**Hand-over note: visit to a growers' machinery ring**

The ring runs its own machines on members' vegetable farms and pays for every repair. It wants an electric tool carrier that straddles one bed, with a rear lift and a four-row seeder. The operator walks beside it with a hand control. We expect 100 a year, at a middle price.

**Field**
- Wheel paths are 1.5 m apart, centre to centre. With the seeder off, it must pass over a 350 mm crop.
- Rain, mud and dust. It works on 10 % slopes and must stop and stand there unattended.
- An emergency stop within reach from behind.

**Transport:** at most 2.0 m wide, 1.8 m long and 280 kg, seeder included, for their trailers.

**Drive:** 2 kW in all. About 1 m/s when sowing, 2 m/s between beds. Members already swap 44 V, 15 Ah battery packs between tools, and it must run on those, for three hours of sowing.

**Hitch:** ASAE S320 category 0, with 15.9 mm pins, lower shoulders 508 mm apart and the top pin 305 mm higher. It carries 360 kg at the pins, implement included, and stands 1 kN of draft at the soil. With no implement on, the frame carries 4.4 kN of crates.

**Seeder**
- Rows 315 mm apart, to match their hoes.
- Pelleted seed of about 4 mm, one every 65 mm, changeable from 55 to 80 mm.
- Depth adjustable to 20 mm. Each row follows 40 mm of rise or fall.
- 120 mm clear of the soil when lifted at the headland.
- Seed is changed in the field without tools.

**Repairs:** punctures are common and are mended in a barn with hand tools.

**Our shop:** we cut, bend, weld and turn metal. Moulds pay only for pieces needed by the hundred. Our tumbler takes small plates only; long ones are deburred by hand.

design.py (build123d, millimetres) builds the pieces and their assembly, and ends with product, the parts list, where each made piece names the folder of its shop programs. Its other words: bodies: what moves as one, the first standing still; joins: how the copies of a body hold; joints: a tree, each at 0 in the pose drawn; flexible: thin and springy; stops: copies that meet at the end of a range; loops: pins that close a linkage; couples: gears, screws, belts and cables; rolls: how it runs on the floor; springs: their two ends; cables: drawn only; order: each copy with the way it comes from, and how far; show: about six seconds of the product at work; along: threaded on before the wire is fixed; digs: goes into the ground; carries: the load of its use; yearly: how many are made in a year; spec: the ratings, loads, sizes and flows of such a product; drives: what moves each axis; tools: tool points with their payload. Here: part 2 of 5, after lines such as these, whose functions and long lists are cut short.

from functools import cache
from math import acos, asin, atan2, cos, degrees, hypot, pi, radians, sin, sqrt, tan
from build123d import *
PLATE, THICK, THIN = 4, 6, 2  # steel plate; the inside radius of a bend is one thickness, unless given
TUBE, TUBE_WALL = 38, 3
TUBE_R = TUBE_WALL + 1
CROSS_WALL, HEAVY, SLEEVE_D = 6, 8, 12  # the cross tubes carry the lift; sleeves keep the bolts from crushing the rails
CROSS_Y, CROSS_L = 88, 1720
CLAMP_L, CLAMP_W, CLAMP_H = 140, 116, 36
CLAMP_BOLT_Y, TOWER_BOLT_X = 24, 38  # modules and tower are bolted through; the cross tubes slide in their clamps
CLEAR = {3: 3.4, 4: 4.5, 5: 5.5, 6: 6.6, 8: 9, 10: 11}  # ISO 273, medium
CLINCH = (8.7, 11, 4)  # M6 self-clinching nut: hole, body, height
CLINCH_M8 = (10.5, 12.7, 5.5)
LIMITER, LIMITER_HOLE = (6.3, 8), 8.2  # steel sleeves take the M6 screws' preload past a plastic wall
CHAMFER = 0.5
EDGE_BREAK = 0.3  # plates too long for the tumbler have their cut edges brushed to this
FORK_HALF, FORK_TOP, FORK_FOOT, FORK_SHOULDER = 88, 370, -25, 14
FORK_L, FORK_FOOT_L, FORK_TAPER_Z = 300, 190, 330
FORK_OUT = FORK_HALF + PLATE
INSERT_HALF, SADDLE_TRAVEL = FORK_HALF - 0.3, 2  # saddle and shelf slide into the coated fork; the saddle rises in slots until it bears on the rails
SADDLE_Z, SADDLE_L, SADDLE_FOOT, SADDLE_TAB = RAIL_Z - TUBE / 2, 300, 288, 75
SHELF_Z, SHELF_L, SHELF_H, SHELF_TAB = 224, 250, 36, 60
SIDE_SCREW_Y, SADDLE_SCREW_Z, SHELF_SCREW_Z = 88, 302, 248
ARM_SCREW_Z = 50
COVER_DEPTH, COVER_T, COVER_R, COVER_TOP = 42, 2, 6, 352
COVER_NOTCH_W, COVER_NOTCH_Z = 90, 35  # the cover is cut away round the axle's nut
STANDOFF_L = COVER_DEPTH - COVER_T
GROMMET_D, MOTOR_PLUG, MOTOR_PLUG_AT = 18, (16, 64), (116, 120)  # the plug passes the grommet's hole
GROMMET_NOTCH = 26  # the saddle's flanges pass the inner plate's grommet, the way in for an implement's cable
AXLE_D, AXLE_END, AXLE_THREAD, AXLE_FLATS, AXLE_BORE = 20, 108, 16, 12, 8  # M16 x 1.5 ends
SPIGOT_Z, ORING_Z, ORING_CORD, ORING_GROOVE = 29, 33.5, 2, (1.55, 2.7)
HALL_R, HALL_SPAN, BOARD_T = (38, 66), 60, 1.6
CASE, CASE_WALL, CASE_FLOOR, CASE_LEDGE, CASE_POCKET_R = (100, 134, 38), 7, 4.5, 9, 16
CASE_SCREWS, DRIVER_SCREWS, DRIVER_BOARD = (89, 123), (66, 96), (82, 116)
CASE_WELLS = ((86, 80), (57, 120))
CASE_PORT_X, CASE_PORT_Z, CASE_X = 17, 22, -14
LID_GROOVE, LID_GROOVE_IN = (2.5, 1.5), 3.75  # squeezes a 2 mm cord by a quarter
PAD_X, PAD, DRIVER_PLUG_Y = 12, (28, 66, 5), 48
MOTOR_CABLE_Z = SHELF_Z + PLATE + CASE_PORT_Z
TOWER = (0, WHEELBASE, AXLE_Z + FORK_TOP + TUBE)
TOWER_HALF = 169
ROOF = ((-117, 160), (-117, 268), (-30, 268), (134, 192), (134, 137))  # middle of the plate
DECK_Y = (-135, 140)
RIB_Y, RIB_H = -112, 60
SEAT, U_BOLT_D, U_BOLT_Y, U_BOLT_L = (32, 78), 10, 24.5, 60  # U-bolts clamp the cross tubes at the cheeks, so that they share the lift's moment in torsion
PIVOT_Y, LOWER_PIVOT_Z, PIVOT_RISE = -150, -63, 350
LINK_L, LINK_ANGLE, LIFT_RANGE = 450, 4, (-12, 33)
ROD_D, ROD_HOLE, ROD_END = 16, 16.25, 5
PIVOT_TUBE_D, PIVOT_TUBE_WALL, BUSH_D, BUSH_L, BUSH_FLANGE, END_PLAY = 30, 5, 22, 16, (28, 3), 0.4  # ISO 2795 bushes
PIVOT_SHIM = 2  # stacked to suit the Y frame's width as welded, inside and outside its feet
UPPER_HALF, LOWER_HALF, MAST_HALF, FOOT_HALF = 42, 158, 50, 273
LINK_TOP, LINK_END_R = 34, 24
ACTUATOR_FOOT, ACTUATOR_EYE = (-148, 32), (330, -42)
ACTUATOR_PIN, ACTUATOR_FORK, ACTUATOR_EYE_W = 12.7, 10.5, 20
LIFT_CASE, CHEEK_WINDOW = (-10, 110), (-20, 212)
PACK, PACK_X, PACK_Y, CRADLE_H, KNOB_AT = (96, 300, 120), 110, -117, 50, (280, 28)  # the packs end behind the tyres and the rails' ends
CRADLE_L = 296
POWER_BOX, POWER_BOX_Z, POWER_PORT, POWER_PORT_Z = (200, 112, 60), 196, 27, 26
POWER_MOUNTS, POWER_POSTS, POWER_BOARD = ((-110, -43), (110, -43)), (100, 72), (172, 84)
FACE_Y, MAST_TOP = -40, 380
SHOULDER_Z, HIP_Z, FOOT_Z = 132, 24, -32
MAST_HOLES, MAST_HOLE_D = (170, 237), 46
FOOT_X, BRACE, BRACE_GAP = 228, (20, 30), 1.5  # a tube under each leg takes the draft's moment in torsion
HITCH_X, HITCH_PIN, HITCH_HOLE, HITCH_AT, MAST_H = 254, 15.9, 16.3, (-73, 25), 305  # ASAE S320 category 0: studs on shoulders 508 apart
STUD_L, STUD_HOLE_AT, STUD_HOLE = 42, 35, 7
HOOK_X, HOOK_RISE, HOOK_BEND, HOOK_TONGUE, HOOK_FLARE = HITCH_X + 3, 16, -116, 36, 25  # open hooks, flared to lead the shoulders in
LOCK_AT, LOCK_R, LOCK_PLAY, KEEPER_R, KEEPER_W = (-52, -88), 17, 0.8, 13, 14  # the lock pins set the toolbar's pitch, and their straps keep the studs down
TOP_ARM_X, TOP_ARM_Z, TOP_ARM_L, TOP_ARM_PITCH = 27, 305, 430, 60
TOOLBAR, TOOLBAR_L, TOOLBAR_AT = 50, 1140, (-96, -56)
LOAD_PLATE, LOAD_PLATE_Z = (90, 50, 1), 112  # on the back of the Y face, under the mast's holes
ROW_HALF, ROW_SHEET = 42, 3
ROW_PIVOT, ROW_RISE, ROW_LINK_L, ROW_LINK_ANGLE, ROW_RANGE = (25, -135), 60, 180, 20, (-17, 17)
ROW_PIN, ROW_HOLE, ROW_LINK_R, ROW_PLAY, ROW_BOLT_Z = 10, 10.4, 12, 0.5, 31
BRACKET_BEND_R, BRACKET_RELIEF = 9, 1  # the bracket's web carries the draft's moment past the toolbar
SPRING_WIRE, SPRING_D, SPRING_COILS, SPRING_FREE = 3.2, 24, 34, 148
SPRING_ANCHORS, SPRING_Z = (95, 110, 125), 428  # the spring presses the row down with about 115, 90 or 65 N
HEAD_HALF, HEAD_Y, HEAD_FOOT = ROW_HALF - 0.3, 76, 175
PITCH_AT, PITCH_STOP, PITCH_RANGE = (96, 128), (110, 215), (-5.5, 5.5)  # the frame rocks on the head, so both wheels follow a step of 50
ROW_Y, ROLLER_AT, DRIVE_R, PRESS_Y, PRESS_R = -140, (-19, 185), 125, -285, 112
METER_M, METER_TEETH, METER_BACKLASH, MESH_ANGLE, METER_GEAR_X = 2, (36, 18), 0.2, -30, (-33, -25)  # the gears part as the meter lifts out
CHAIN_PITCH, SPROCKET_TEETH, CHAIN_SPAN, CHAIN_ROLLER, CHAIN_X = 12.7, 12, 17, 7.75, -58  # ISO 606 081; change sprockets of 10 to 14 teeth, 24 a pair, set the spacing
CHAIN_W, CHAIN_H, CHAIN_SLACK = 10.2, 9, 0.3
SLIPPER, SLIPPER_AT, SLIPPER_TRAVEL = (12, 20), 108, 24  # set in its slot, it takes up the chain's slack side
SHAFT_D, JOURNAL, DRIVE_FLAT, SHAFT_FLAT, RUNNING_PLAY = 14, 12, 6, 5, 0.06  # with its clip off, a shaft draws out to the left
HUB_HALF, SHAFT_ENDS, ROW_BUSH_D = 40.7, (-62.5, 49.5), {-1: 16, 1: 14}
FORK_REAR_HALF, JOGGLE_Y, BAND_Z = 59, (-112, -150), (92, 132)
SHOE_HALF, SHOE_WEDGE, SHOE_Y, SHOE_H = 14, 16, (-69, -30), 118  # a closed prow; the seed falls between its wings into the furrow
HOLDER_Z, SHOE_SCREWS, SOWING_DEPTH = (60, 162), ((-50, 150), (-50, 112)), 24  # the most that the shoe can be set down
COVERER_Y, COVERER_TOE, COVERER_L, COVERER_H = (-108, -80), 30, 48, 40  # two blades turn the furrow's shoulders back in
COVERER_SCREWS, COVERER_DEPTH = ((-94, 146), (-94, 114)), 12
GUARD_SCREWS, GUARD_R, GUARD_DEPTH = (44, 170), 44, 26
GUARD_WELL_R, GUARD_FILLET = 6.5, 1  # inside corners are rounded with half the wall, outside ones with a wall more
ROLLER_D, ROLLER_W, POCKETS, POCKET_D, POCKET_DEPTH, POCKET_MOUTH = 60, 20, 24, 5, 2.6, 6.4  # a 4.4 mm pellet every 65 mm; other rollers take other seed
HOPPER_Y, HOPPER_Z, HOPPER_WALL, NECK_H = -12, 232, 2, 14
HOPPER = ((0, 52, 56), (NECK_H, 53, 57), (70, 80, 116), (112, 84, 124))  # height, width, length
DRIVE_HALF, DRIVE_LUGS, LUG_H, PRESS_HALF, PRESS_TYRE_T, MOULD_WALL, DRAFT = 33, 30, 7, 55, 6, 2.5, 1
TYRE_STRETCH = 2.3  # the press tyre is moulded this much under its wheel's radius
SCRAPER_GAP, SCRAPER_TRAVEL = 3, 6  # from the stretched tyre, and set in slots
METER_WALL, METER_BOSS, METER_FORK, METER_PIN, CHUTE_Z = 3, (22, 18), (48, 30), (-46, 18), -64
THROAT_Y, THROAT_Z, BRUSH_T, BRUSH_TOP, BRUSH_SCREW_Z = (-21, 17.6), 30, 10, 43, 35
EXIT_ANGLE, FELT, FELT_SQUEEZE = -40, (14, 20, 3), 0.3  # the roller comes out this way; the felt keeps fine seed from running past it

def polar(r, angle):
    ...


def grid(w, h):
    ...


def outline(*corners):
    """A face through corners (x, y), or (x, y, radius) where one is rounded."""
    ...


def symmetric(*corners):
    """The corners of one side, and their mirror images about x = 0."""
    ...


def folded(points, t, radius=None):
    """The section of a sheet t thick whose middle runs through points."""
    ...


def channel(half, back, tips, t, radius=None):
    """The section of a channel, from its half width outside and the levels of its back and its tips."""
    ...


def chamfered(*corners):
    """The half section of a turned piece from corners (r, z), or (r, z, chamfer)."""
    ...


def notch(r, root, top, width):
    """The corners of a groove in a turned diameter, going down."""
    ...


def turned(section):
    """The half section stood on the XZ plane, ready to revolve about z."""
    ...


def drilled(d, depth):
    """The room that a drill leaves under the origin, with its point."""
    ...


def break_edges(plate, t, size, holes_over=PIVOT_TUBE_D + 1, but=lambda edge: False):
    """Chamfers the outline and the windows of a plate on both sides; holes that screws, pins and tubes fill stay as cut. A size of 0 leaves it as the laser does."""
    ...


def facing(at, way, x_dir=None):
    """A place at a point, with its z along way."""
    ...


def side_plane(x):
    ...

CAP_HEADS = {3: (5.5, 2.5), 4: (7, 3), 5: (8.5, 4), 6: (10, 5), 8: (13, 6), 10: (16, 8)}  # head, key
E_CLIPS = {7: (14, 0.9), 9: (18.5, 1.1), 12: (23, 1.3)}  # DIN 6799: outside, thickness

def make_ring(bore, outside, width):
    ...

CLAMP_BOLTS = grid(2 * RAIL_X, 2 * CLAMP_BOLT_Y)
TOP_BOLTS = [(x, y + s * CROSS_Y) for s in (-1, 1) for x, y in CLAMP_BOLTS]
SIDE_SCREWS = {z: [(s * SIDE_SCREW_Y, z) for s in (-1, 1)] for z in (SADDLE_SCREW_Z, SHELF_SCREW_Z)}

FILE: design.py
@cache
def make_fork_plate(outer, edge=EDGE_BREAK):
    """Half a fork; the two halves are butt-welded along the middle of the top."""
    x, z = FORK_HALF + PLATE / 2, FORK_TOP - PLATE / 2
    with BuildPart() as plate:
        with BuildSketch(Plane.XZ):
            add(folded([(x, FORK_FOOT), (x, z - FORK_SHOULDER), (x - FORK_SHOULDER, z), (0, z)], PLATE))
        extrude(amount=FORK_L / 2, both=True)
        with BuildSketch(Plane.YZ):
            add(outline(*symmetric((FORK_L / 2, FORK_TOP), (FORK_L / 2, FORK_TAPER_Z), (FORK_FOOT_L / 2, FORK_FOOT, 12))))
            with BuildSketch(mode=Mode.SUBTRACT):  # the axle's slot
                Circle(AXLE_THREAD / 2 + 0.1)
                Rectangle(AXLE_THREAD, -2 * FORK_FOOT, align=(Align.CENTER, Align.MAX))
                Rectangle(AXLE_FLATS + 0.2, 200, mode=Mode.INTERSECT)
        extrude(amount=FORK_OUT, mode=Mode.INTERSECT)
        with Locations(*[at for at in TOP_BOLTS if at[0] > 0]):
            Hole(CLEAR[8] / 2)
        with BuildSketch(Plane.YZ):
            with Locations(*SIDE_SCREWS[SADDLE_SCREW_Z]):
                SlotCenterToCenter(SADDLE_TRAVEL, CLEAR[6], rotation=90)
        extrude(amount=FORK_OUT, mode=Mode.SUBTRACT)
        with Locations(Plane.YZ):
            with Locations(*SIDE_SCREWS[SHELF_SCREW_Z], (0, ARM_SCREW_Z)):
                Hole(CLEAR[6] / 2)
            with Locations((0, MOTOR_CABLE_Z if outer else SADDLE_SCREW_Z)):
                Hole(GROMMET_D / 2)
        break_edges(plate, PLATE, edge, but=lambda rim: abs(rim.center().Y) < AXLE_FLATS)  # the seam and the axle's slot stay square
    return plate.part


@cache
def make_rail_saddle():
    """Bears the two rails against the fork's top, and ties the fork's plates."""
    with BuildPart() as saddle:
        with BuildSketch(Plane.XZ):
            add(channel(INSERT_HALF, 0, SADDLE_FOOT - SADDLE_Z, PLATE))
        extrude(amount=SADDLE_L / 2 - 3 * PLATE, both=True)
        with BuildSketch(Plane.YZ):
            add(channel(SADDLE_L / 2, -PLATE, TUBE - 3, PLATE))
        extrude(amount=SADDLE_TAB / 2, both=True)
        with BuildSketch(Plane.YZ):
            SlotCenterPoint((0, SADDLE_FOOT - SADDLE_Z), (0, SADDLE_SCREW_Z - SADDLE_Z), GROMMET_NOTCH)
        extrude(amount=INSERT_HALF, both=True, mode=Mode.SUBTRACT)
        with Locations(*TOP_BOLTS):
            Hole(CLINCH_M8[0] / 2)
        with Locations(Plane.YZ), Locations(*[(y, z - SADDLE_Z) for y, z in SIDE_SCREWS[SADDLE_SCREW_Z]]):
            Hole(CLINCH[0] / 2)
    return saddle.part


@cache
def make_shelf():
    with BuildPart() as shelf:
        with BuildSketch(Plane.XZ):
            add(channel(INSERT_HALF, 0, SHELF_H, PLATE))
        extrude(amount=SHELF_L / 2, both=True)
        with BuildSketch():  # the flanges are cut away where the motor cable comes in
            with GridLocations(2 * FORK_HALF, 0, 2, 1):
                RectangleRounded(7 * PLATE, SHELF_L - 2 * SHELF_TAB, PLATE)
        extrude(amount=SHELF_H, mode=Mode.SUBTRACT)
        with Locations((CASE_X, 0)), Locations(*grid(*CASE_SCREWS)):
            Hole(4 / 2)
        with Locations(Plane.YZ), Locations(*[(y, z - SHELF_Z) for y, z in SIDE_SCREWS[SHELF_SCREW_Z]]):
            Hole(CLINCH[0] / 2)
    return shelf.part


@cache
def make_torque_arm():
    with BuildPart() as arm:
        with BuildSketch():
            add(outline(*symmetric((20, -18, 14), (11, ARM_SCREW_Z + 11, 9))))
            with BuildSketch(mode=Mode.SUBTRACT):
                Circle(AXLE_THREAD / 2 + 0.15)
                Rectangle(AXLE_FLATS + 0.2, 40, mode=Mode.INTERSECT)
        extrude(amount=HEAVY)
        with Locations((0, ARM_SCREW_Z)):
            Hole(6 / 2)
    return arm.part


@cache
def make_cable_cover(edge=EDGE_BREAK):
    """Origin on the fork's outer face: x along the vehicle, y up, z outboard."""
    bend, slope = COVER_R + COVER_T, (FORK_L - FORK_FOOT_L) / 2 / (FORK_TAPER_Z - FORK_FOOT)
    half = lambda y: FORK_FOOT_L / 2 + slope * (y - FORK_FOOT) - bend - 4
    corners = symmetric((half(COVER_TOP - bend), COVER_TOP - bend), (half(FORK_FOOT + 3), FORK_FOOT + 3))
    mid = COVER_DEPTH - COVER_T / 2
    with BuildPart() as cover:
        with BuildSketch(Plane.XY.offset(STANDOFF_L)):
            add(outline(*corners))
        extrude(amount=COVER_T)
        for a, b in ((0, 1), (2, 3), (3, 0)):  # two sides and the top; the bottom stays open
            start, way = Vector(*corners[a]), Vector(*corners[b]) - Vector(*corners[a])
            with BuildSketch(Plane(start + way.normalized(), x_dir=(-way.Y, way.X, 0), z_dir=-way)):
                add(folded([(-1, -mid), (bend - COVER_T / 2, -mid), (bend - COVER_T / 2, 0)], COVER_T, COVER_R))
            extrude(amount=2 - way.length)
        with BuildSketch():
            with Locations((0, FORK_FOOT)):
                RectangleRounded(COVER_NOTCH_W, 2 * (COVER_NOTCH_Z - FORK_FOOT), COVER_R)
        extrude(amount=COVER_DEPTH, mode=Mode.SUBTRACT)
        with Locations(*SIDE_SCREWS[SHELF_SCREW_Z]):
            Hole(CLEAR[6] / 2)
        break_edges(cover, COVER_T, edge, but=lambda rim: rim.length < COVER_T)  # the reliefs beside the flanges stay square
    return cover.part


@cache
def make_tube_clamp():
    with BuildPart() as clamp:
        with BuildSketch(Plane.YZ):
            add(channel(CLAMP_W / 2, THICK, THICK - CLAMP_H, THICK, 10))
        extrude(amount=CLAMP_L / 2, both=True)
        with Locations(*CLAMP_BOLTS):
            Hole(CLEAR[8] / 2)
    return clamp.part


# ---------------------------------------------------------------- motor controller
CASE_POCKET = (CASE[0] - 2 * CASE_WALL, CASE[1] - 2 * CASE_WALL)
CASE_PORTS = [((CASE[0] / 2, 0, CASE_PORT_Z), (1, 0, 0), 12)] + [((x, s * CASE[1] / 2, CASE_PORT_Z), (0, s, 0), d) for x, d in ((CASE_PORT_X, 16), (-CASE_PORT_X, 12)) for s in (1, -1)]
CASE_R, WELL_R, DRIVER_TAP_DEPTH = 6, 7, 6.5
GROOVE_PATH = (CASE[0] - 2 * LID_GROOVE_IN, CASE[1] - 2 * LID_GROOVE_IN, CASE_POCKET_R + CASE_WALL - LID_GROOVE_IN)


@cache
def make_controller_case():
    with BuildPart() as case:
        with BuildSketch():
            RectangleRounded(*CASE[:2], CASE_R)
        extrude(amount=CASE[2])
        with BuildSketch(Plane.XY.offset(CASE_LEDGE)):
            RectangleRounded(*CASE_POCKET, CASE_POCKET_R)
        extrude(amount=CASE[2], mode=Mode.SUBTRACT)
        with BuildSketch(Plane.XY.offset(CASE_FLOOR)):  # leaves four ledges for the board
            for well in CASE_WELLS:
                RectangleRounded(*well, WELL_R)
        extrude(amount=CASE_LEDGE, mode=Mode.SUBTRACT)
        with BuildSketch(Plane.XY.offset(CASE[2])):  # the seal's groove runs inside the screws
            for side, mode in ((1, Mode.ADD), (-1, Mode.SUBTRACT)):
                RectangleRounded(*(size + side * LID_GROOVE[0] for size in GROOVE_PATH[:2]), GROOVE_PATH[2] + side * LID_GROOVE[0] / 2, mode=mode)
        extrude(amount=-LID_GROOVE[1], mode=Mode.SUBTRACT)
        with Locations(*grid(*CASE_SCREWS)):
            Hole(CLEAR[4] / 2)
        with Locations((0, 0, CASE_LEDGE)), Locations(*grid(*DRIVER_SCREWS)):
            Hole(3 / 2, DRIVER_TAP_DEPTH)
        for at, way, d in CASE_PORTS:
            with Locations(facing(at, way)):
                Hole(d / 2, CASE_WALL + 1)
    return case.part


@cache
def make_controller_lid():
    with BuildPart() as lid:
        with BuildSketch():
            RectangleRounded(*CASE[:2], CASE_R)
        extrude(amount=ROW_SHEET)
        with Locations(*grid(*CASE_SCREWS)):
            Hole(CLEAR[4] / 2)
    return lid.part


@cache
def make_controller_seal():
    with BuildPart() as seal:
        with BuildSketch(mode=Mode.PRIVATE) as path:
            RectangleRounded(*GROOVE_PATH)
        with BuildSketch(Plane.XZ):
            with Locations((GROOVE_PATH[0] / 2, 0)):
                Circle(ORING_CORD / 2)
        sweep(path=path.wire())
    return seal.part


BOARD_HOLE = 3.2


@cache
def make_board(size, radius, screws):
    with BuildPart() as board:
        with BuildSketch():
            RectangleRounded(*size, radius)
        extrude(amount=BOARD_T)
        with Locations(*grid(*screws)):
            Hole(BOARD_HOLE / 2)
    return board.part


def make_driver_board():
    return make_board(DRIVER_BOARD, CASE_POCKET_R - 2, DRIVER_SCREWS)


@cache
def make_thermal_pad():
    with BuildPart() as pad:
        Box(*PAD, align=(Align.CENTER, Align.CENTER, Align.MIN))
    return pad.part


# ---------------------------------------------------------------- lift tower
UPPER_PIVOT_Z = LOWER_PIVOT_Z + PIVOT_RISE
LIFT_CASE_SCREWS = [(LIFT_CASE[0] + y, LIFT_CASE[1] + z) for z, y in grid(*CASE_SCREWS)]
POWER_BOX_SCREWS = [(x, POWER_BOX_Z + z) for x, z in POWER_MOUNTS]
TOWER_BOLTS = grid(2 * TOWER_BOLT_X, 2 * CROSS_Y)


@cache
def make_cheek(edge=EDGE_BREAK):
    with BuildPart() as cheek:
        with BuildSketch():
            add(outline((-178, -88, 24), (-60, -170, 20), (144, -170, 20), (144, 198, 10), (-28, 278, 10), (-127, 278, 10), (-127, 50, 30), (-178, -20, 24)))
            with Locations(*[(s * CROSS_Y, -TUBE / 2) for s in (-1, 1)]):
                RectangleRounded(TUBE + 0.6, TUBE + 0.6, 3, mode=Mode.SUBTRACT)
            with Locations((30, -105)):
                SlotOverall(150, 70, mode=Mode.SUBTRACT)
        extrude(amount=THICK)
        with Locations(CHEEK_WINDOW, LIFT_CASE):
            Hole(28)
        with Locations((PIVOT_Y, LOWER_PIVOT_Z)):
            Hole(ROD_HOLE / 2)
        with Locations(*LIFT_CASE_SCREWS):
            Hole(4 / 2)
        break_edges(cheek, THICK, edge)
    return cheek.part


@cache
def make_deck(edge=EDGE_BREAK):
    with BuildPart() as deck:
        with BuildSketch():
            add(outline(*symmetric((TOWER_HALF, DECK_Y[1]), (TOWER_HALF, DECK_Y[0]))))
            with GridLocations(2 * PACK_X, 0, 2, 1):
                SlotOverall(180, 64, rotation=90, mode=Mode.SUBTRACT)
        extrude(amount=PLATE)
        with Locations(*TOWER_BOLTS):
            Hole(CLEAR[8] / 2)
        break_edges(deck, PLATE, edge)
    return deck.part


@cache
def make_tube_seat():
    w, l = SEAT
    with BuildPart() as seat:
        with BuildSketch():
            add(outline((-w / 2, -l / 2), (w / 2, -l / 2, 8), (w / 2, l / 2, 8), (-w / 2, l / 2)))
        extrude(amount=THICK)
        with GridLocations(0, 2 * U_BOLT_Y, 1, 2):
            Hole(CLEAR[U_BOLT_D] / 2)
    return seat.part


@cache
def make_deck_rib(edge=EDGE_BREAK):
    """Takes the actuator's thrust across to the cheeks."""
    with BuildPart() as rib:
        with BuildSketch():
            Rectangle(2 * TOWER_HALF, RIB_H, align=(Align.CENTER, Align.MAX))
        extrude(amount=THICK)
        break_edges(rib, THICK, edge)
    return rib.part


@cache
def make_roof(edge=EDGE_BREAK):
    with BuildPart() as roof:
        with BuildSketch(Plane.YZ):
            add(folded(ROOF, PLATE))
        extrude(amount=TOWER_HALF, both=True)
        with BuildSketch(Plane.XZ.offset(-ROOF[0][0])):  # room for the actuator's motor
            with Locations((0, ROOF[0][1])):
                RectangleRounded(2 * UPPER_HALF, 170, 16)
        extrude(amount=PLATE, both=True, mode=Mode.SUBTRACT)
        with Locations(Plane.XZ.offset(-ROOF[-1][0])), Locations(*POWER_BOX_SCREWS):
            Hole(CLINCH[0] / 2, PLATE)
        break_edges(roof, PLATE, edge)
    return roof.part


@cache
def make_pivot_lug():
    """Carries the upper link's rod on the roof's rear wall; origin on the rod."""
    wall, top = ROOF[1][0] - PLATE / 2 - PIVOT_Y, ROOF[1][1] + PLATE / 2 - UPPER_PIVOT_Z
    with BuildPart() as lug:
        with BuildSketch():
            add(outline((-22, 24, 20), (30, 24, 20), (100, top + 8, 4), (100, top), (wall, top), (wall, -100), (wall - 10, -100, 4), (-22, -18, 20)))
        extrude(amount=PLATE)
        Hole(ROD_HOLE / 2)
    return lug.part


ACTUATOR_HOLE = 12.8


@cache
def make_deck_lug():
    """Origin on the actuator's foot pin."""
    deck = PLATE - ACTUATOR_FOOT[1]
    with BuildPart() as lug:
        with BuildSketch():
            add(outline((4, deck), (80, deck), (80, deck + 8, 4), (12, 17, 14), (-17, 17, 16), (-17, -10, 16)))
        extrude(amount=THICK)
        Hole(ACTUATOR_HOLE / 2)
    return lug.part


@cache
def make_link_lug():
    """Leads the actuator's thrust straight to the upper link's rear tube; origin on the rod's eye."""
    tube, web = (ACTUATOR_EYE[0] - LINK_L, -ACTUATOR_EYE[1]), LINK_TOP - PLATE - ACTUATOR_EYE[1]
    with BuildPart() as lug:
        with BuildSketch():
            add(outline((30, web), (tube[0], web), (tube[0] - 22, web - 12, 8), (tube[0] - 22, tube[1] - 22, 20), (-8, -17, 16), (16, -17, 14)))
        extrude(amount=THICK)
        Hole(ACTUATOR_HOLE / 2)
        with Locations(tube):
            Hole(PIVOT_TUBE_D / 2 + 0.15)
    return lug.part


PACK_PLAY = 0.5
CRADLE_HALF = PACK[0] / 2 + PACK_PLAY + THIN


@cache
def make_cradle(edge=EDGE_BREAK):
    """Origin under the pack's rear end."""
    with BuildPart() as cradle:
        with BuildSketch(Plane.XZ.offset(-CRADLE_L)):
            add(channel(CRADLE_HALF, 0, CRADLE_H, THIN))
        extrude(amount=CRADLE_L - 3 * THIN)
        with BuildSketch(Plane.YZ):  # the stop: a pack that is pushed home has its thread in line with the knob
            add(folded([(4 * THIN, THIN / 2), (-THIN / 2, THIN / 2), (-THIN / 2, 22)], THIN))
        extrude(amount=CRADLE_HALF - 12, both=True)
        with Locations(Plane.YZ), Locations(KNOB_AT):
            Hole(CLEAR[8] / 2)
        break_edges(cradle, THIN, edge)
    return cradle.part


PACK_PLUG = (KNOB_AT[0], 84)


@cache
def make_pack():
    with BuildPart() as pack:
        with BuildSketch(Plane.XZ):
            RectangleRounded(PACK[0], PACK[2], 8, align=(Align.CENTER, Align.MIN))
        extrude(amount=-PACK[1])
        chamfer(pack.edges().group_by(Axis.Y)[0] + pack.edges().group_by(Axis.Y)[-1], 3)
        with BuildSketch(Plane.YZ):  # handle
            with Locations((PACK[1], PACK[2] / 2)):
                RectangleRounded(70, 104, 16)
                RectangleRounded(46, 80, 8, mode=Mode.SUBTRACT)
        extrude(amount=11, both=True)
        with Locations(side_plane(PACK[0] / 2), side_plane(-PACK[0] / 2)):
            with Locations((KNOB_AT[0], KNOB_AT[1] - THIN)):
                Hole(8 / 2, 14)
            with Locations(PACK_PLUG):  # a socket on each side
                Hole(10, 10)
    return pack.part


@cache
def make_pack_plug():
    with BuildPart() as plug:
        revolve(turned([(0, -9), (10, -9), (10, 0), (14, 0), (14, 14), (11, 14), (7, 30), (0, 30)]), Axis.Z)
    return plug.part


# ---------------------------------------------------------------- lift links: origin on the front pivot, the rear one at y = -LINK_L
PIVOT_TUBES = {"upper": MAST_HALF, "front": TOWER_HALF, "rear": FOOT_HALF}  # half the width between the plates that carry each
PIVOT_PLATES = {"upper": PLATE, "front": THICK, "rear": PLATE}
PIVOT_SHIMS = {"upper": 0, "front": 0, "rear": PIVOT_SHIM}


def tube_half(which):
    return PIVOT_TUBES[which] - PIVOT_SHIMS[which] - BUSH_FLANGE[1] - END_PLAY


def rod_half(which):
    return PIVOT_TUBES[which] + PIVOT_PLATES[which] + PIVOT_SHIMS[which] + END_PLAY


@cache
def make_lift_link(half, windows, edge=EDGE_BREAK):
    with BuildPart() as link:
        with BuildSketch(Plane.XZ.offset(LINK_L / 2)):
            add(channel(half, LINK_TOP, -LINK_END_R, PLATE))
        extrude(amount=LINK_L / 2 + LINK_END_R, both=True)
        with BuildSketch(Plane.YZ):
            with Locations((-LINK_L / 2, 0)):
                SlotCenterToCenter(LINK_L, 2 * LINK_END_R)
                Rectangle(LINK_L - (40 if windows else 0), LINK_TOP, align=(Align.CENTER, Align.MIN))
        extrude(amount=half, both=True, mode=Mode.INTERSECT)
        with Locations(Plane.YZ), Locations((0, 0), (-LINK_L, 0)):
            Hole(PIVOT_TUBE_D / 2 + 0.15)
        if windows:
            with BuildSketch():
                with Locations((0, -LINK_L / 2)), GridLocations(half - 12, 120, 2, 3):
                    SlotOverall(half - 44, 64)
            extrude(amount=LINK_TOP, mode=Mode.SUBTRACT)
        break_edges(link, PLATE, edge)
    return link.part


def make_upper_link(edge=EDGE_BREAK):
    return make_lift_link(UPPER_HALF, False, edge)


def make_lower_link(edge=EDGE_BREAK):
    return make_lift_link(LOWER_HALF, True, edge)


BUSH_SEAT = BUSH_L - BUSH_FLANGE[1] + 2


@cache
def make_pivot_tube(which):
    half = tube_half(which)
    with BuildPart() as tube:
        Cylinder(PIVOT_TUBE_D / 2, 2 * half)
        Hole(PIVOT_TUBE_D / 2 - PIVOT_TUBE_WALL)
        with Locations(*[facing((0, 0, end * half), (0, 0, end)) for end in (1, -1)]):
            add(drilled(BUSH_D, BUSH_SEAT), mode=Mode.SUBTRACT)
    return tube.part


def rod_section(which):
    half, r, groove = rod_half(which), ROD_D / 2, E_CLIPS[12][1] + 0.05
    return chamfered((0, half + ROD_END), (r, half + ROD_END, 1), *notch(r, 12 / 2, half + groove, groove), *notch(r, 12 / 2, -half, groove), (r, -half - ROD_END, 1), (0, -half - ROD_END))


@cache
def make_pivot_rod(which):
    with BuildPart() as rod:
        revolve(turned(rod_section(which)), Axis.Z)
    return rod.part


def actuator_eye(lift):
    """The rod's eye in the tower's (y, z), with the links raised by lift degrees."""
    eye = Vector(-ACTUATOR_EYE[0], ACTUATOR_EYE[1]).rotate(Axis.Z, -LINK_ANGLE - lift)
    return PIVOT_Y + eye.X, UPPER_PIVOT_Z + eye.Y


def actuator_length(lift):
    y, z = actuator_eye(lift)
    return hypot(y - ACTUATOR_FOOT[0], z - ACTUATOR_FOOT[1])


ACTUATOR_TUBE, ACTUATOR_ROD, ACTUATOR_MOTOR = 320, 28, 68


@cache
def make_actuator():
    """Ball screw actuator: origin on its foot's pin, z along the screw, the motor on +y."""
    with BuildPart() as case:
        with BuildSketch(Plane.YZ):
            SlotCenterPoint((0, 14), (0, 0), 26)
        extrude(amount=ACTUATOR_EYE_W / 2, both=True)
        with BuildSketch(Plane.XY.offset(26)):  # gear housing
            SlotCenterPoint((0, ACTUATOR_MOTOR / 2), (0, 0), 76)
        extrude(amount=54)
        fillet(case.edges().group_by(Axis.Z)[-1], 5)
        with BuildSketch(Plane.XY.offset(80)):
            Circle(25)
        extrude(amount=ACTUATOR_TUBE - 80)
        with BuildSketch(Plane.XY.offset(80)):
            with Locations((0, ACTUATOR_MOTOR)):
                Circle(31)
        extrude(amount=110)
        with Locations((0, 0, ACTUATOR_TUBE)):
            Hole(ACTUATOR_ROD / 2 + 0.05, ACTUATOR_TUBE - 82)
        with Locations(Plane.YZ):
            Hole(ACTUATOR_HOLE / 2)
    return case.part


@cache
def make_actuator_rod():
    """Origin on its eye."""
    with BuildPart() as rod:
        with Locations((0, 0, 14)):
            Cylinder(ACTUATOR_ROD / 2, 14 + actuator_length(LIFT_RANGE[0]) - 83, align=(Align.CENTER, Align.CENTER, Align.MAX))
        with GridLocations(ACTUATOR_EYE_W + 10, 0, 2, 1):
            Box(10, 40, 50, mode=Mode.SUBTRACT)
        with Locations(Plane.YZ):
            Hole(ACTUATOR_HOLE / 2)
    return rod.part


# ---------------------------------------------------------------- Y frame and toolbar
FACE_BACK = FACE_Y - THICK
HITCH_Y, TOP_PIN_Z = HITCH_AT[0], HITCH_AT[1] + MAST_H
TOP_PIN_GRIP, LOCK_GRIP = 2 * (TOP_ARM_X + THICK) + END_PLAY, HOOK_X + HEAVY + ROW_SHEET + LOCK_PLAY - HITCH_X + THICK
LEG_SLOPE = degrees(atan2(SHOULDER_Z - HIP_Z, FOOT_HALF - MAST_HALF))
BRACE_L = (FOOT_HALF - BRACE_GAP - MAST_HALF) / cos(radians(LEG_SLOPE))
BRACE_Z = SHOULDER_Z + PLATE / 2 * tan(radians(LEG_SLOPE)) - (PLATE / 2 + 0.1 + BRACE[1] / 2) / cos(radians(LEG_SLOPE))  # its axis, at the mast


@cache
def make_y_face(edge=EDGE_BREAK):
    with BuildPart() as face:
        with BuildSketch():
            add(outline(*symmetric((MAST_HALF + 12, MAST_TOP + 4, 8), (MAST_HALF + 12, SHOULDER_Z + 7, 12), (FOOT_HALF + 12, HIP_Z + 7, 12), (FOOT_HALF + 12, FOOT_Z - 8, 8),
                                   (FOOT_X, FOOT_Z - 8, 8), (FOOT_X, -4, 12), (0, 78, 80))))
            with Locations(*[Location((s * 135, 68), -s * 23) for s in (-1, 1)]):
                SlotOverall(80, 16, mode=Mode.SUBTRACT)
        extrude(amount=THICK)
        with Locations(*[(0, z) for z in MAST_HOLES]):
            Hole(MAST_HOLE_D / 2)
        break_edges(face, THICK, edge)
    return face.part


@cache
def make_y_wall(edge=EDGE_BREAK):
    """Runs down the mast, along the leg and round the foot; origin midway across its depth."""
    mast, foot = MAST_HALF + PLATE / 2, FOOT_HALF + PLATE / 2
    with BuildPart() as wall:
        with BuildSketch(Plane.XZ):
            add(folded([(mast, MAST_TOP), (mast, SHOULDER_Z), (foot, HIP_Z), (foot, FOOT_Z)], PLATE))
        extrude(amount=-FACE_Y, both=True)
        with Locations(facing((mast, 0, PIVOT_RISE), (1, 0, 0)), facing((foot, 0, 0), (1, 0, 0))):
            Hole(ROD_HOLE / 2, PLATE)
        break_edges(wall, PLATE, edge)
    return wall.part


@cache
def make_y_brace():
    """Rectangular tube along z, mitred to stand between mast and foot."""
    skew = BRACE[1] * tan(radians(LEG_SLOPE))
    with BuildPart() as brace:
        with BuildSketch():
            RectangleRounded(BRACE[1], BRACE[0], TUBE_R)
            RectangleRounded(BRACE[1] - 2 * TUBE_WALL, BRACE[0] - 2 * TUBE_WALL, 1, mode=Mode.SUBTRACT)
        extrude(amount=2 * BRACE_L, both=True)
        with BuildSketch(Plane.XZ):
            Polygon((-BRACE[1], -skew), (BRACE[1], skew), (BRACE[1], BRACE_L + skew), (-BRACE[1], BRACE_L - skew), align=None)
        extrude(amount=BRACE[0], both=True, mode=Mode.INTERSECT)
    return brace.part


@cache
def make_y_rib():
    """Laps on the mast's wall, and caps the brace."""
    with BuildPart() as rib:
        with BuildSketch():
            add(outline((FACE_Y, SHOULDER_Z + 30), (FACE_Y, SHOULDER_Z - 16), (-FACE_Y - BRACE[0] - 6, BRACE_Z - BRACE[1] * 0.75, 6), (-FACE_Y, BRACE_Z - BRACE[1] * 0.75, 4), (-FACE_Y, SHOULDER_Z + 30, 4)))
        extrude(amount=PLATE)
    return rib.part


@cache
def make_hitch_hook(side):
    """Open upward; the leg below the foot takes the lock pin."""
    (y, z), r, x = HITCH_AT, HITCH_HOLE / 2, HOOK_X + HEAVY / 2
    top, bottom, front, back = z + HOOK_RISE, z - 20, LOCK_AT[0] + LOCK_R, LOCK_AT[0] - LOCK_R
    flare, reach = polar(HOOK_TONGUE, 90 - HOOK_FLARE)
    with BuildPart() as hook:
        with BuildSketch():
            add(folded([(side * x, 0), (side * x, HOOK_BEND), (side * (x + flare), HOOK_BEND - reach)], HEAVY, 1.5 * HEAVY))
        extrude(amount=200, both=True)
        with BuildSketch(Plane.YZ):
            add(outline((FACE_BACK, top), (y + r + 10, top, 3), (y + r, top - 10, 6), (y + r, z - r, r), (y - r, z - r, r), (y - r, top - 10, 6), (y - r - 10, top, 3), (-200, top), (-200, bottom), (y - r - 10, bottom, 20),
                        (back, bottom - 5, 4), (back, LOCK_AT[1] - LOCK_R, LOCK_R), (front, LOCK_AT[1] - LOCK_R, LOCK_R), (front, FOOT_Z - 8, 3), (FACE_BACK, FOOT_Z - 8)))
            with Locations(LOCK_AT):
                Circle(r, mode=Mode.SUBTRACT)
        extrude(amount=2 * HOOK_X, both=True, mode=Mode.INTERSECT)
    return hook.part


@cache
def make_keeper():
    with BuildPart() as keeper:
        with BuildSketch():
            SlotCenterPoint((Vector(HITCH_AT) + Vector(LOCK_AT)) / 2, HITCH_AT, KEEPER_W)
            with Locations(HITCH_AT, LOCK_AT):
                Circle(KEEPER_R)
        extrude(amount=ROW_SHEET)
        with Locations(HITCH_AT, LOCK_AT):
            Hole(HITCH_HOLE / 2)
    return keeper.part


@cache
def make_hitch_stud():
    """Origin on the implement's shoulder."""
    r = HITCH_PIN / 2
    with BuildPart() as stud:
        revolve(turned(chamfered((0, STUD_L), (r, STUD_L, 2), (r, -THICK - PLATE, CHAMFER), (0, -THICK - PLATE))), Axis.Z)
        with Locations(Plane.YZ), Locations((0, STUD_HOLE_AT)):
            Hole(STUD_HOLE / 2)
    return stud.part


@cache
def make_top_arm(edge=EDGE_BREAK):
    """Origin under the top hitch pin."""
    root = FACE_BACK - HITCH_Y
    with BuildPart() as arm:
        with BuildSketch():
            add(outline((root, -24), (root, MAST_TOP - TOP_ARM_Z), (root - TOP_ARM_L, 48, 13), (root - TOP_ARM_L, 20, 13), (-90, 16, 60), (-26, -24, 24)))
        extrude(amount=THICK)
        with Locations((0, TOP_PIN_Z - TOP_ARM_Z), *[(-TOP_ARM_PITCH * k, 38) for k in range(2, 6)]):
            Hole(HITCH_HOLE / 2)
        break_edges(arm, THICK, edge, holes_over=HITCH_PIN)
    return arm.part


@cache
def make_load_plate():
    """Engraved: 360 kg at the pins, 270 kg at 200 mm behind them, 180 kg at 400 mm, none further back."""
    with BuildPart() as plate:
        with BuildSketch():
            RectangleRounded(*LOAD_PLATE[:2], 4)
        extrude(amount=LOAD_PLATE[2])
    return plate.part


@cache
def make_hitch_plate():
    """The seeder's shoulder, welded round the toolbar's front; it carries a stud and takes a lock pin."""
    face, front, top, bottom = FACE_BACK - 2, TOOLBAR_AT[0] + TOOLBAR / 2, TOOLBAR_AT[1] + TOOLBAR / 2, TOOLBAR_AT[1] - TOOLBAR / 2
    (y, z), crown = LOCK_AT, HITCH_AT[1] + 21
    with BuildPart() as plate:
        with BuildSketch():
            add(outline((face, crown, 18), (HITCH_Y - 20, crown, 22), (front - TOOLBAR + 6, top + 8, 4), (front - TOOLBAR + 6, top), (front, top), (front, bottom), (front - 18, bottom), (front - 18, bottom - 6, 3),
                        (y - LOCK_R, z - LOCK_R, 10), (y + LOCK_R, z - LOCK_R, 15), (y + LOCK_R, z + LOCK_R - 2, 10), (face, z + LOCK_R - 1, 2)))
        extrude(amount=THICK)
        with Locations(HITCH_AT, LOCK_AT):
            Hole(HITCH_HOLE / 2)
    return plate.part


# ---------------------------------------------------------------- row unit
LINKAGE = (0, TOWER[1] + PIVOT_Y - LINK_L * cos(radians(LINK_ANGLE)), TOWER[2] + LOWER_PIVOT_Z + LINK_L * sin(radians(LINK_ANGLE)))
BAR_Y, BAR_Z = LINKAGE[1] + TOOLBAR_AT[0], LINKAGE[2] + TOOLBAR_AT[1]
FRONT_PIVOTS = [(ROW_PIVOT[0], ROW_PIVOT[1] + rise) for rise in (0, ROW_RISE)]
HEAD_PIVOTS = [(BAR_Y - ROW_Y + y - ROW_LINK_L * cos(radians(ROW_LINK_ANGLE)), BAR_Z + z - ROW_LINK_L * sin(radians(ROW_LINK_ANGLE))) for y, z in FRONT_PIVOTS]


def row_stop():
    """Where one screw head stops the upper link on its way down and the lower link on its way up."""
    reach = ROW_LINK_R + CAP_HEADS[6][0] / 2
    low, high = (radians(ROW_LINK_ANGLE - end) for end in ROW_RANGE)
    back = (ROW_RISE - reach / cos(low) - reach / cos(high)) / (tan(low) - tan(high))
    return ROW_PIVOT[0] - back, ROW_PIVOT[1] + reach / cos(high) - back * tan(high)


@cache
def make_row_bracket():
    back, bottom, corner = -TOOLBAR / 2 - THICK, ROW_PIVOT[1] - 18, THICK + BRACKET_BEND_R + BRACKET_RELIEF
    with BuildPart() as bracket:
        with BuildSketch(Plane.XY.offset(bottom)):
            add(channel(ROW_HALF, back, ROW_PIVOT[0] + 20, THICK, BRACKET_BEND_R))
        extrude(amount=ROW_BOLT_Z + 15 - bottom)
        with BuildSketch(Plane.YZ):
            add(outline((back, -62), (back + corner, -62), (back + corner, bottom, 8), (ROW_PIVOT[0] + 20, bottom, 16), (ROW_PIVOT[0] + 20, -56, 8), (TOOLBAR / 2 - 2, -56, 4), (TOOLBAR / 2 - 2, -TOOLBAR / 2), (back, -TOOLBAR / 2)))
            add(outline((back, -TOOLBAR / 2), (back + THICK, -TOOLBAR / 2), (back + THICK, ROW_BOLT_Z + 15), (back, ROW_BOLT_Z + 15)))
        extrude(amount=ROW_HALF, both=True, mode=Mode.INTERSECT)
        with Locations(*[(x, back, ROW_BOLT_Z) for x in (-ROW_HALF, ROW_HALF)]):  # the bends end under the toolbar
            Box(2 * corner, 2 * corner, 2 * ROW_BOLT_Z + TOOLBAR, mode=Mode.SUBTRACT)
        with Locations(Plane.XZ), Locations((0, ROW_BOLT_Z), (0, -ROW_BOLT_Z)):
            Hole(CLEAR[10] / 2)
        with Locations(Plane.YZ):
            with Locations(*FRONT_PIVOTS):
                Hole(ROW_HOLE / 2)
            with Locations(row_stop()):
                Hole(6 / 2)
    return bracket.part

@cache
def make_row_clamp():
    with BuildPart() as clamp:
        with BuildSketch():
            RectangleRounded(50, 2 * ROW_BOLT_Z + 32, 8)
        extrude(amount=HEAVY)
        with GridLocations(0, 2 * ROW_BOLT_Z, 1, 2):
            Hole(CLEAR[10] / 2)
    return clamp.part


ROW_LINK_HALF = ROW_HALF + ROW_PLAY + PLATE


@cache
def make_row_link():
    """Two arms and a bridge; origin midway between its pins."""
    with BuildPart() as link:
        with BuildSketch(Plane.XZ):
            add(channel(ROW_LINK_HALF, ROW_LINK_R + 3 * PLATE, -ROW_LINK_R, PLATE))
        extrude(amount=ROW_LINK_L / 2 + ROW_LINK_R, both=True)
        with BuildSketch(Plane.YZ):
            SlotCenterToCenter(ROW_LINK_L, 2 * ROW_LINK_R)
            Rectangle(50, ROW_LINK_R + 3 * PLATE, align=(Align.CENTER, Align.MIN))
        extrude(amount=ROW_LINK_HALF, both=True, mode=Mode.INTERSECT)
        with Locations(Plane.YZ), GridLocations(ROW_LINK_L, 0, 2, 1):
            Hole(ROW_HOLE / 2)
    return link.part


SPRING_AT = (SPRING_ANCHORS[1], SPRING_Z)
SPRING_L = hypot(BAR_Y - ROW_Y + ROW_PIVOT[0] - SPRING_AT[0], BAR_Z + ROW_PIVOT[1] - SPRING_Z) + ROW_PIN + SPRING_WIRE  # hooked over two pins


@cache
def make_row_spring():
    hook = (ROW_PIN + SPRING_WIRE) / 2
    with BuildPart() as spring:
        add(make_ring(SPRING_D - 2 * SPRING_WIRE, SPRING_D, SPRING_L))
        with Locations(Plane.XZ), Locations((0, hook), (0, SPRING_L - hook)):  # the eyes of its hooks
            Hole(ROW_PIN / 2)
    return spring.part


@cache
def make_row_head(edge=EDGE_BREAK):
    (y, z), front, top, tongue = PITCH_AT, HEAD_PIVOTS[1][0] + 18, SPRING_Z + 14, 12
    arm = Vector(PITCH_STOP) - Vector(PITCH_AT)
    swing = PITCH_RANGE[1] - degrees((ROW_HOLE - ROW_PIN) / 2 / arm.length)
    with BuildPart() as head:
        with BuildSketch():
            add(channel(HEAD_HALF, HEAD_Y, front, ROW_SHEET))
        extrude(amount=top)
        with BuildSketch(Plane.YZ):
            add(outline((HEAD_Y, HEAD_FOOT), (y - tongue, HEAD_FOOT), (y - tongue, z - tongue, 11), (y + tongue, z - tongue, 11), (front, HEAD_FOOT + 25, 30), (front, top, 14), (HEAD_Y, top)))
            SlotArc(Edge.make_three_point_arc(*(Vector(PITCH_AT) + arm.rotate(Axis.Z, k * swing) for k in (-1, 0, 1))), ROW_HOLE, mode=Mode.SUBTRACT)  # its ends stop the frame's rocking
        extrude(amount=ROW_HALF, both=True, mode=Mode.INTERSECT)
        with Locations(Plane.YZ), Locations(PITCH_AT, *HEAD_PIVOTS, *[(anchor, SPRING_Z) for anchor in SPRING_ANCHORS]):
            Hole(ROW_HOLE / 2)
        break_edges(head, ROW_SHEET, edge)
    return head.part


SHOE_SLOT_W = 6.3
CHAIN_L = CHAIN_SPAN * CHAIN_PITCH - CHAIN_SLACK
SPROCKET_R = CHAIN_PITCH / 2 / sin(pi / SPROCKET_TEETH)
on_meter = lambda y, z: (ROLLER_AT[0] + y, ROLLER_AT[1] + z)
COUNTER_AT = on_meter(*polar(METER_M * sum(METER_TEETH) / 2, MESH_ANGLE))
CHAIN_SLOPE = degrees(asin((COUNTER_AT[1] - DRIVE_R) / CHAIN_L))
on_chain = lambda along, up=0: tuple(Vector(COUNTER_AT) + Vector(along, up).rotate(Axis.Z, -CHAIN_SLOPE))[:2]
DRIVE_Y = on_chain(CHAIN_L)[0]
SHAFTS = [(DRIVE_Y, DRIVE_R), COUNTER_AT]
GUARD_AT = [on_chain(along) for along in GUARD_SCREWS]
SLIPPER_DROP = SPROCKET_R + (CHAIN_H + SLIPPER[0]) / 2 + 0.05
SPACERS = [PITCH_AT, PITCH_STOP, on_meter(*METER_FORK)]


@cache
def make_side_plate(side, edge=EDGE_BREAK):
    near, far, rear = (side * (x + ROW_SHEET / 2) for x in (ROW_HALF, FORK_REAR_HALF, FORK_REAR_HALF))
    nose, step = DRIVE_Y + GUARD_R + 2, JOGGLE_Y[0] + 6
    with BuildPart() as plate:
        with BuildSketch():
            add(folded([(near, nose + 2), (near, JOGGLE_Y[0]), (far, JOGGLE_Y[1]), (rear, PRESS_Y - 30)], ROW_SHEET, 4))
        extrude(amount=240)
        with BuildSketch(Plane.YZ):
            add(outline((nose, 72, 44), (nose, 166, 44), (138, 190, 20), (136, 230, 10), (-82, 226, 14), (step, 160, 20), (step, BAND_Z[1]), (PRESS_Y - 20, BAND_Z[1], 19), (PRESS_Y - 20, BAND_Z[0], 19),
                        (-82, BAND_Z[0], 10), (-64, 74, 10), (-22, 74, 30), (40, 100, 60), (130, 92, 60)))
            for points, travel in ((SHOE_SCREWS, SOWING_DEPTH), (COVERER_SCREWS, COVERER_DEPTH)):  # the depths are set here
                with Locations(*[(y, z - travel / 2) for y, z in points]):
                    SlotCenterToCenter(travel, SHOE_SLOT_W, rotation=90, mode=Mode.SUBTRACT)
            if side < 0:
                with Locations(on_chain(SLIPPER_AT, SLIPPER_TRAVEL / 2 - SLIPPER_DROP)):
                    SlotCenterToCenter(SLIPPER_TRAVEL, CLEAR[5], rotation=90 - CHAIN_SLOPE, mode=Mode.SUBTRACT)
        extrude(amount=2 * FORK_REAR_HALF, both=True, mode=Mode.INTERSECT)
        holes = [(SHAFTS, ROW_BUSH_D[side]), ([(PRESS_Y, PRESS_R)], CLEAR[6]), (SPACERS, CLEAR[5]), ([on_meter(*METER_PIN)], ROW_HOLE)] + [(GUARD_AT, CLINCH[0])] * (side < 0)
        for points, d in holes:
            with Locations(Plane.YZ), Locations(*points):
                Hole(d / 2)
        break_edges(plate, ROW_SHEET, edge)
    return plate.part


SPROCKET_T, JOURNAL_R = ROW_SHEET, (JOURNAL - RUNNING_PLAY) / 2
SPROCKET_SEAT = CHAIN_X + SPROCKET_T / 2
SHAFT_GROOVE = (SPROCKET_SEAT - SPROCKET_T - 0.1, E_CLIPS[9][1] + 0.05)
SHAFT_CLIP_X = ROW_HALF + ROW_SHEET + 0.3
SHAFT_SECTION = chamfered(
    (0, SHAFT_ENDS[1]), (JOURNAL_R, SHAFT_ENDS[1], CHAMFER), *notch(JOURNAL_R, 9 / 2, SHAFT_CLIP_X + SHAFT_GROOVE[1], SHAFT_GROOVE[1]), (JOURNAL_R, HUB_HALF), (SHAFT_D / 2, HUB_HALF, 0.3),
    (SHAFT_D / 2, SPROCKET_SEAT, 0.3), (JOURNAL_R, SPROCKET_SEAT), *notch(JOURNAL_R, 9 / 2, *SHAFT_GROOVE), (JOURNAL_R, SHAFT_ENDS[0], CHAMFER), (0, SHAFT_ENDS[0]))
FLAT_START = -HUB_HALF - 0.3


@cache
def make_row_shaft():
    with BuildPart() as shaft:
        revolve(turned(SHAFT_SECTION), Axis.Z)
        with Locations((0, DRIVE_FLAT, FLAT_START)):  # drives the wheel or the pinion
            Box(SHAFT_D, 5, 100, align=(Align.CENTER, Align.MIN, Align.MIN), mode=Mode.SUBTRACT)
        with Locations((0, SHAFT_FLAT, SPROCKET_SEAT)):  # drives the sprocket
            Box(JOURNAL, 5, 20, align=(Align.CENTER, Align.MIN, Align.MAX), mode=Mode.SUBTRACT)
    return shaft.part


def shaft_bore(play, d=SHAFT_D, flat=DRIVE_FLAT):
    r, flat = d / 2 + play, flat + play
    left, right = (-sqrt(r * r - flat * flat), flat), (sqrt(r * r - flat * flat), flat)
    return Face(Wire([Edge.make_three_point_arc(left, (0, -r), right), Edge.make_line(right, left)]))


@cache
def make_sprocket():
    step, seat = 360 / SPROCKET_TEETH, CHAIN_ROLLER / 2 + 0.1
    with BuildPart() as sprocket:
        with BuildSketch():
            Circle(SPROCKET_R + 2.6)
            with PolarLocations(SPROCKET_R, SPROCKET_TEETH):
                Circle(seat, mode=Mode.SUBTRACT)
                mouth = polar(seat, 90 + step)
                Polygon(mouth, (mouth[0], -mouth[1]), (5, -mouth[1] - 3.6), (5, mouth[1] + 3.6), align=None, mode=Mode.SUBTRACT)
            with BuildSketch(mode=Mode.SUBTRACT):
                Circle(JOURNAL / 2 + 0.05)
                with Locations((0, SHAFT_FLAT + 0.08)):
                    Rectangle(JOURNAL, 5, align=(Align.CENTER, Align.MIN), mode=Mode.SUBTRACT)
        extrude(amount=SPROCKET_T)
    return sprocket.part


@cache
def make_chain():
    """Origin on the countershaft, x toward the drive wheel."""
    half, gap = SPROCKET_TEETH // 2, 3.4
    rollers = [(k * CHAIN_L / CHAIN_SPAN, s * SPROCKET_R) for s in (-1, 1) for k in range(1, CHAIN_SPAN)]
    rollers += [(x + polar(SPROCKET_R, a + 180 * k / half)[0], polar(SPROCKET_R, a + 180 * k / half)[1]) for x, a in ((0, 90), (CHAIN_L, -90)) for k in range(half + 1)]
    with BuildPart() as chain:
        with BuildSketch(Plane.XY.offset(gap / 2), Plane.XY.offset(-CHAIN_W / 2)):
            with Locations((CHAIN_L / 2, 0)):
                SlotCenterToCenter(CHAIN_L, 2 * SPROCKET_R + CHAIN_H)
                SlotCenterToCenter(CHAIN_L, 2 * SPROCKET_R - CHAIN_H, mode=Mode.SUBTRACT)
        extrude(amount=(CHAIN_W - gap) / 2)
        with Locations(*rollers):
            Cylinder(CHAIN_ROLLER / 2, gap)
    return chain.part


def drafted(height):
    return height * tan(radians(DRAFT))


@cache
def guard_body(inset):
    """Origin on the side plate at the countershaft, x toward the drive wheel."""
    top, floor, well = GUARD_DEPTH - inset, THIN - inset, GUARD_WELL_R + inset
    with BuildPart() as body:
        with BuildSketch():
            with Locations((CHAIN_L / 2, 0)):
                SlotCenterToCenter(CHAIN_L, 2 * (GUARD_R - inset))
        extrude(amount=top, taper=DRAFT)
        fillet(body.edges().group_by(Axis.Z)[-1], 4 - inset)
        section = turned([(0, floor), (well, floor, GUARD_FILLET + inset), (well + drafted(top - floor), top), (0, top)])
        for s in GUARD_SCREWS:  # wells for the screws
            revolve(Pos(s, 0) * section, Axis((s, 0, 0), (0, 0, 1)), mode=Mode.SUBTRACT)
        fillet([mouth.edge() for mouth in body.faces().sort_by(Axis.Z)[-1].inner_wires()], GUARD_FILLET + THIN - inset)
    return body.part


@cache
def make_chain_guard():
    with BuildPart() as guard:
        add(guard_body(0))
        add(guard_body(THIN), mode=Mode.SUBTRACT)
        with Locations(*[(s, 0) for s in GUARD_SCREWS]):
            Hole(LIMITER_HOLE / 2)
    return guard.part


WHEEL_HUB_R, WHEEL_RIBS, WHEEL_PLAY = 9.4, 6, 0.125


def wheel_wall(r, half):
    """The middle of a half wheel's wall, from the hub over the dish and down the rim; z = 0 is the wheel's middle."""
    top, rim = half - MOULD_WALL / 2, r - MOULD_WALL / 2
    return [(0, top - 5), (r - 24, top - 5), (r - 15, top), (rim - drafted(top), top), (rim + drafted(1), -1)]


@cache
def make_wheel_half(r, half, hub, lugs):
    wall = wheel_wall(r, half)
    with BuildPart() as wheel:
        for k in range(WHEEL_RIBS):
            with BuildSketch(Plane.YZ.rotated((0, 0, 360 * k / WHEEL_RIBS)).offset(WHEEL_HUB_R - 1)):
                add(outline(*symmetric((0.55, half - 22), (0.8, half))))
        extrude(amount=r)
        revolve(turned([*wall, (0, -1)]), Axis.Z, mode=Mode.INTERSECT)
        revolve(Plane.XZ * folded(wall, MOULD_WALL, 1.5), Axis.Z)
        revolve(turned([(0, 0), (WHEEL_HUB_R - drafted(half) / 2 + 0.2, 0), (WHEEL_HUB_R + 0.2, wall[0][1]), (WHEEL_HUB_R, hub), (0, hub)]), Axis.Z)
        split(bisect_by=Plane.XY, keep=Keep.TOP)
        if lugs:
            with BuildSketch():
                with PolarLocations(r + LUG_H / 2 - 0.75, lugs):
                    Rectangle(LUG_H + 1.5, 3)
            extrude(amount=half - 5, taper=DRAFT)
        with BuildSketch(Plane.XY.offset(hub)):  # the bore fits at the outer end, and opens inward
            add(shaft_bore(WHEEL_PLAY)) if lugs else Circle(JOURNAL / 2 + WHEEL_PLAY)
        extrude(amount=-hub, taper=-DRAFT / 2, mode=Mode.SUBTRACT)
    return wheel.part


DRIVE_WHEEL = (DRIVE_R - LUG_H, DRIVE_HALF, HUB_HALF, DRIVE_LUGS)
PRESS_WHEEL = (PRESS_R - PRESS_TYRE_T, PRESS_HALF, FORK_REAR_HALF - ROW_PLAY, 0)


def make_drive_wheel_half():
    return make_wheel_half(*DRIVE_WHEEL)


def make_press_wheel_half():
    return make_wheel_half(*PRESS_WHEEL)


@cache
def make_press_tyre():
    bore, half = PRESS_WHEEL[0] - TYRE_STRETCH, PRESS_HALF - 1
    with BuildPart() as tyre:
        revolve(turned([(bore, -half), (PRESS_R - 1.5, -half, 4), (PRESS_R, 0, 600), (PRESS_R - 1.5, half, 4), (bore, half)]), Axis.Z)
    return tyre.part


PRESS_AXLE_TAP = 18
PRESS_AXLE_SECTION = chamfered((0, FORK_REAR_HALF), (JOURNAL / 2, FORK_REAR_HALF, CHAMFER), (JOURNAL / 2, -FORK_REAR_HALF, CHAMFER), (0, -FORK_REAR_HALF))


@cache
def make_press_axle():
    with BuildPart() as axle:
        revolve(turned(PRESS_AXLE_SECTION), Axis.Z)
        with Locations((0, 0, FORK_REAR_HALF), (0, 0, -FORK_REAR_HALF)):
            Hole(6 / 2, PRESS_AXLE_TAP)
    return axle.part


SCRAPER_HALF = FORK_REAR_HALF + ROW_SHEET + THIN


@cache
def make_scraper():
    back, tip = -PRESS_R - TYRE_STRETCH - SCRAPER_GAP - THIN, 14
    with BuildPart() as scraper:
        with BuildSketch():
            add(channel(SCRAPER_HALF, back, tip, THIN))
        extrude(amount=11, both=True)
        with BuildSketch(Plane.YZ):
            add(outline((back, -11), (tip, -11, 10), (tip, 11, 10), (back, 11)))
            SlotCenterToCenter(SCRAPER_TRAVEL, CLEAR[6], mode=Mode.SUBTRACT)
        extrude(amount=SCRAPER_HALF, both=True, mode=Mode.INTERSECT)
    return scraper.part


@cache
def make_shoe():
    """A narrow runner, folded at its prow, and open below and behind."""
    (heel, shoulder), x = SHOE_Y, SHOE_HALF - THIN / 2
    with BuildPart() as shoe:
        with BuildSketch():
            add(folded([(-x, heel), (-x, shoulder), (0, shoulder + x / tan(radians(SHOE_WEDGE))), (x, shoulder), (x, heel)], THIN))
        extrude(amount=SHOE_H, dir=(0, 0, 1))
    return shoe.part


@cache
def make_shoe_holder():
    with BuildPart() as holder:
        with BuildSketch(Plane.XY.offset(HOLDER_Z[0])):
            add(channel(ROW_HALF, SHOE_Y[0] - ROW_SHEET, SHOE_SCREWS[0][0] + 12, ROW_SHEET))
        extrude(amount=HOLDER_Z[1] - HOLDER_Z[0])
        with Locations(Plane.YZ), Locations(*SHOE_SCREWS):
            Hole(CLINCH[0] / 2)
    return holder.part


@cache
def make_coverer(side):
    """A stem, and a blade that trails inward."""
    (back, front), x, top = COVERER_Y, ROW_HALF - THIN / 2, COVERER_SCREWS[0][1] + 10
    trail, inward = polar(COVERER_L, COVERER_TOE)
    knee = back - 2 * THIN
    with BuildPart() as coverer:
        with BuildSketch():
            add(folded([(side * x, front), (side * x, knee), (side * (x - inward), knee - trail)], THIN))
        extrude(amount=top, dir=(0, 0, 1))
        with BuildSketch(Plane.YZ):
            add(outline((front, top, 6), (back, top, 6), (back, COVERER_H), (knee - 2 * trail, COVERER_H), (knee - 2 * trail, 0), (back + 2, 0, 4), (front, COVERER_H, 20)))
        extrude(amount=ROW_HALF, both=True, mode=Mode.INTERSECT)
        with Locations(Plane.YZ), Locations(*COVERER_SCREWS):
            Hole(CLINCH[0] / 2)
    return coverer.part


HOPPER_R, NECK_PLAY, PRINT_PLAY = 9, 0.1, 0.3
CHAMBER_HALF, CHAMBER_R = ROLLER_W / 2 + PRINT_PLAY, ROLLER_D / 2 + 1.2  # clears a seed in its pocket by 0.5
NECK_AT = (HOPPER_Y - ROLLER_AT[0], HOPPER_Z - ROLLER_AT[1])
NECK_SCREWS = [Pos(0, HOPPER_Y, HOPPER_Z + NECK_H / 2) * Rot(0, 0, turn) * facing(((HOPPER[0][1] + HOPPER[1][1]) / 4, 0, 0), (2 * NECK_H, 0, HOPPER[0][1] - HOPPER[1][1])) for turn in (0, 180)]  # on the neck's outside
FELT_SEAT = (1, ROLLER_D / 2 - FELT_SQUEEZE + FELT[2])
on_exit = lambda along, across: tuple(Vector(along, across).rotate(Axis.Z, EXIT_ANGLE))[:2]


def funnel(grow):
    """The sections (height, width, rear, front, corner) from the throat up to the hopper's neck, grown by a wall."""
    (y, z), (_, w, l) = NECK_AT, HOPPER[0]
    inset = 0 if grow else HOPPER_WALL
    return [(THROAT_Z - grow, 2 * (CHAMBER_HALF + grow), THROAT_Y[0] - grow, THROAT_Y[1] + grow, 0.2 + grow), (z, w + 2 * (grow - inset), y - l / 2 - grow, y + l / 2 + grow - inset, HOPPER_R + grow - inset)]


def neck(grow):
    return [(NECK_AT[1] + z, w + 2 * grow, NECK_AT[0] - l / 2 - grow, NECK_AT[0] + l / 2 + grow, HOPPER_R + grow) for z, w, l in HOPPER[:2]]


def lofted(sections):
    with BuildPart(mode=Mode.PRIVATE) as solid:
        for z, w, rear, front, corner in sections:
            with BuildSketch(Plane.XY.offset(z)), Locations((0, (rear + front) / 2)):
                RectangleRounded(w, front - rear, corner)
        loft(ruled=True)
    return solid.part
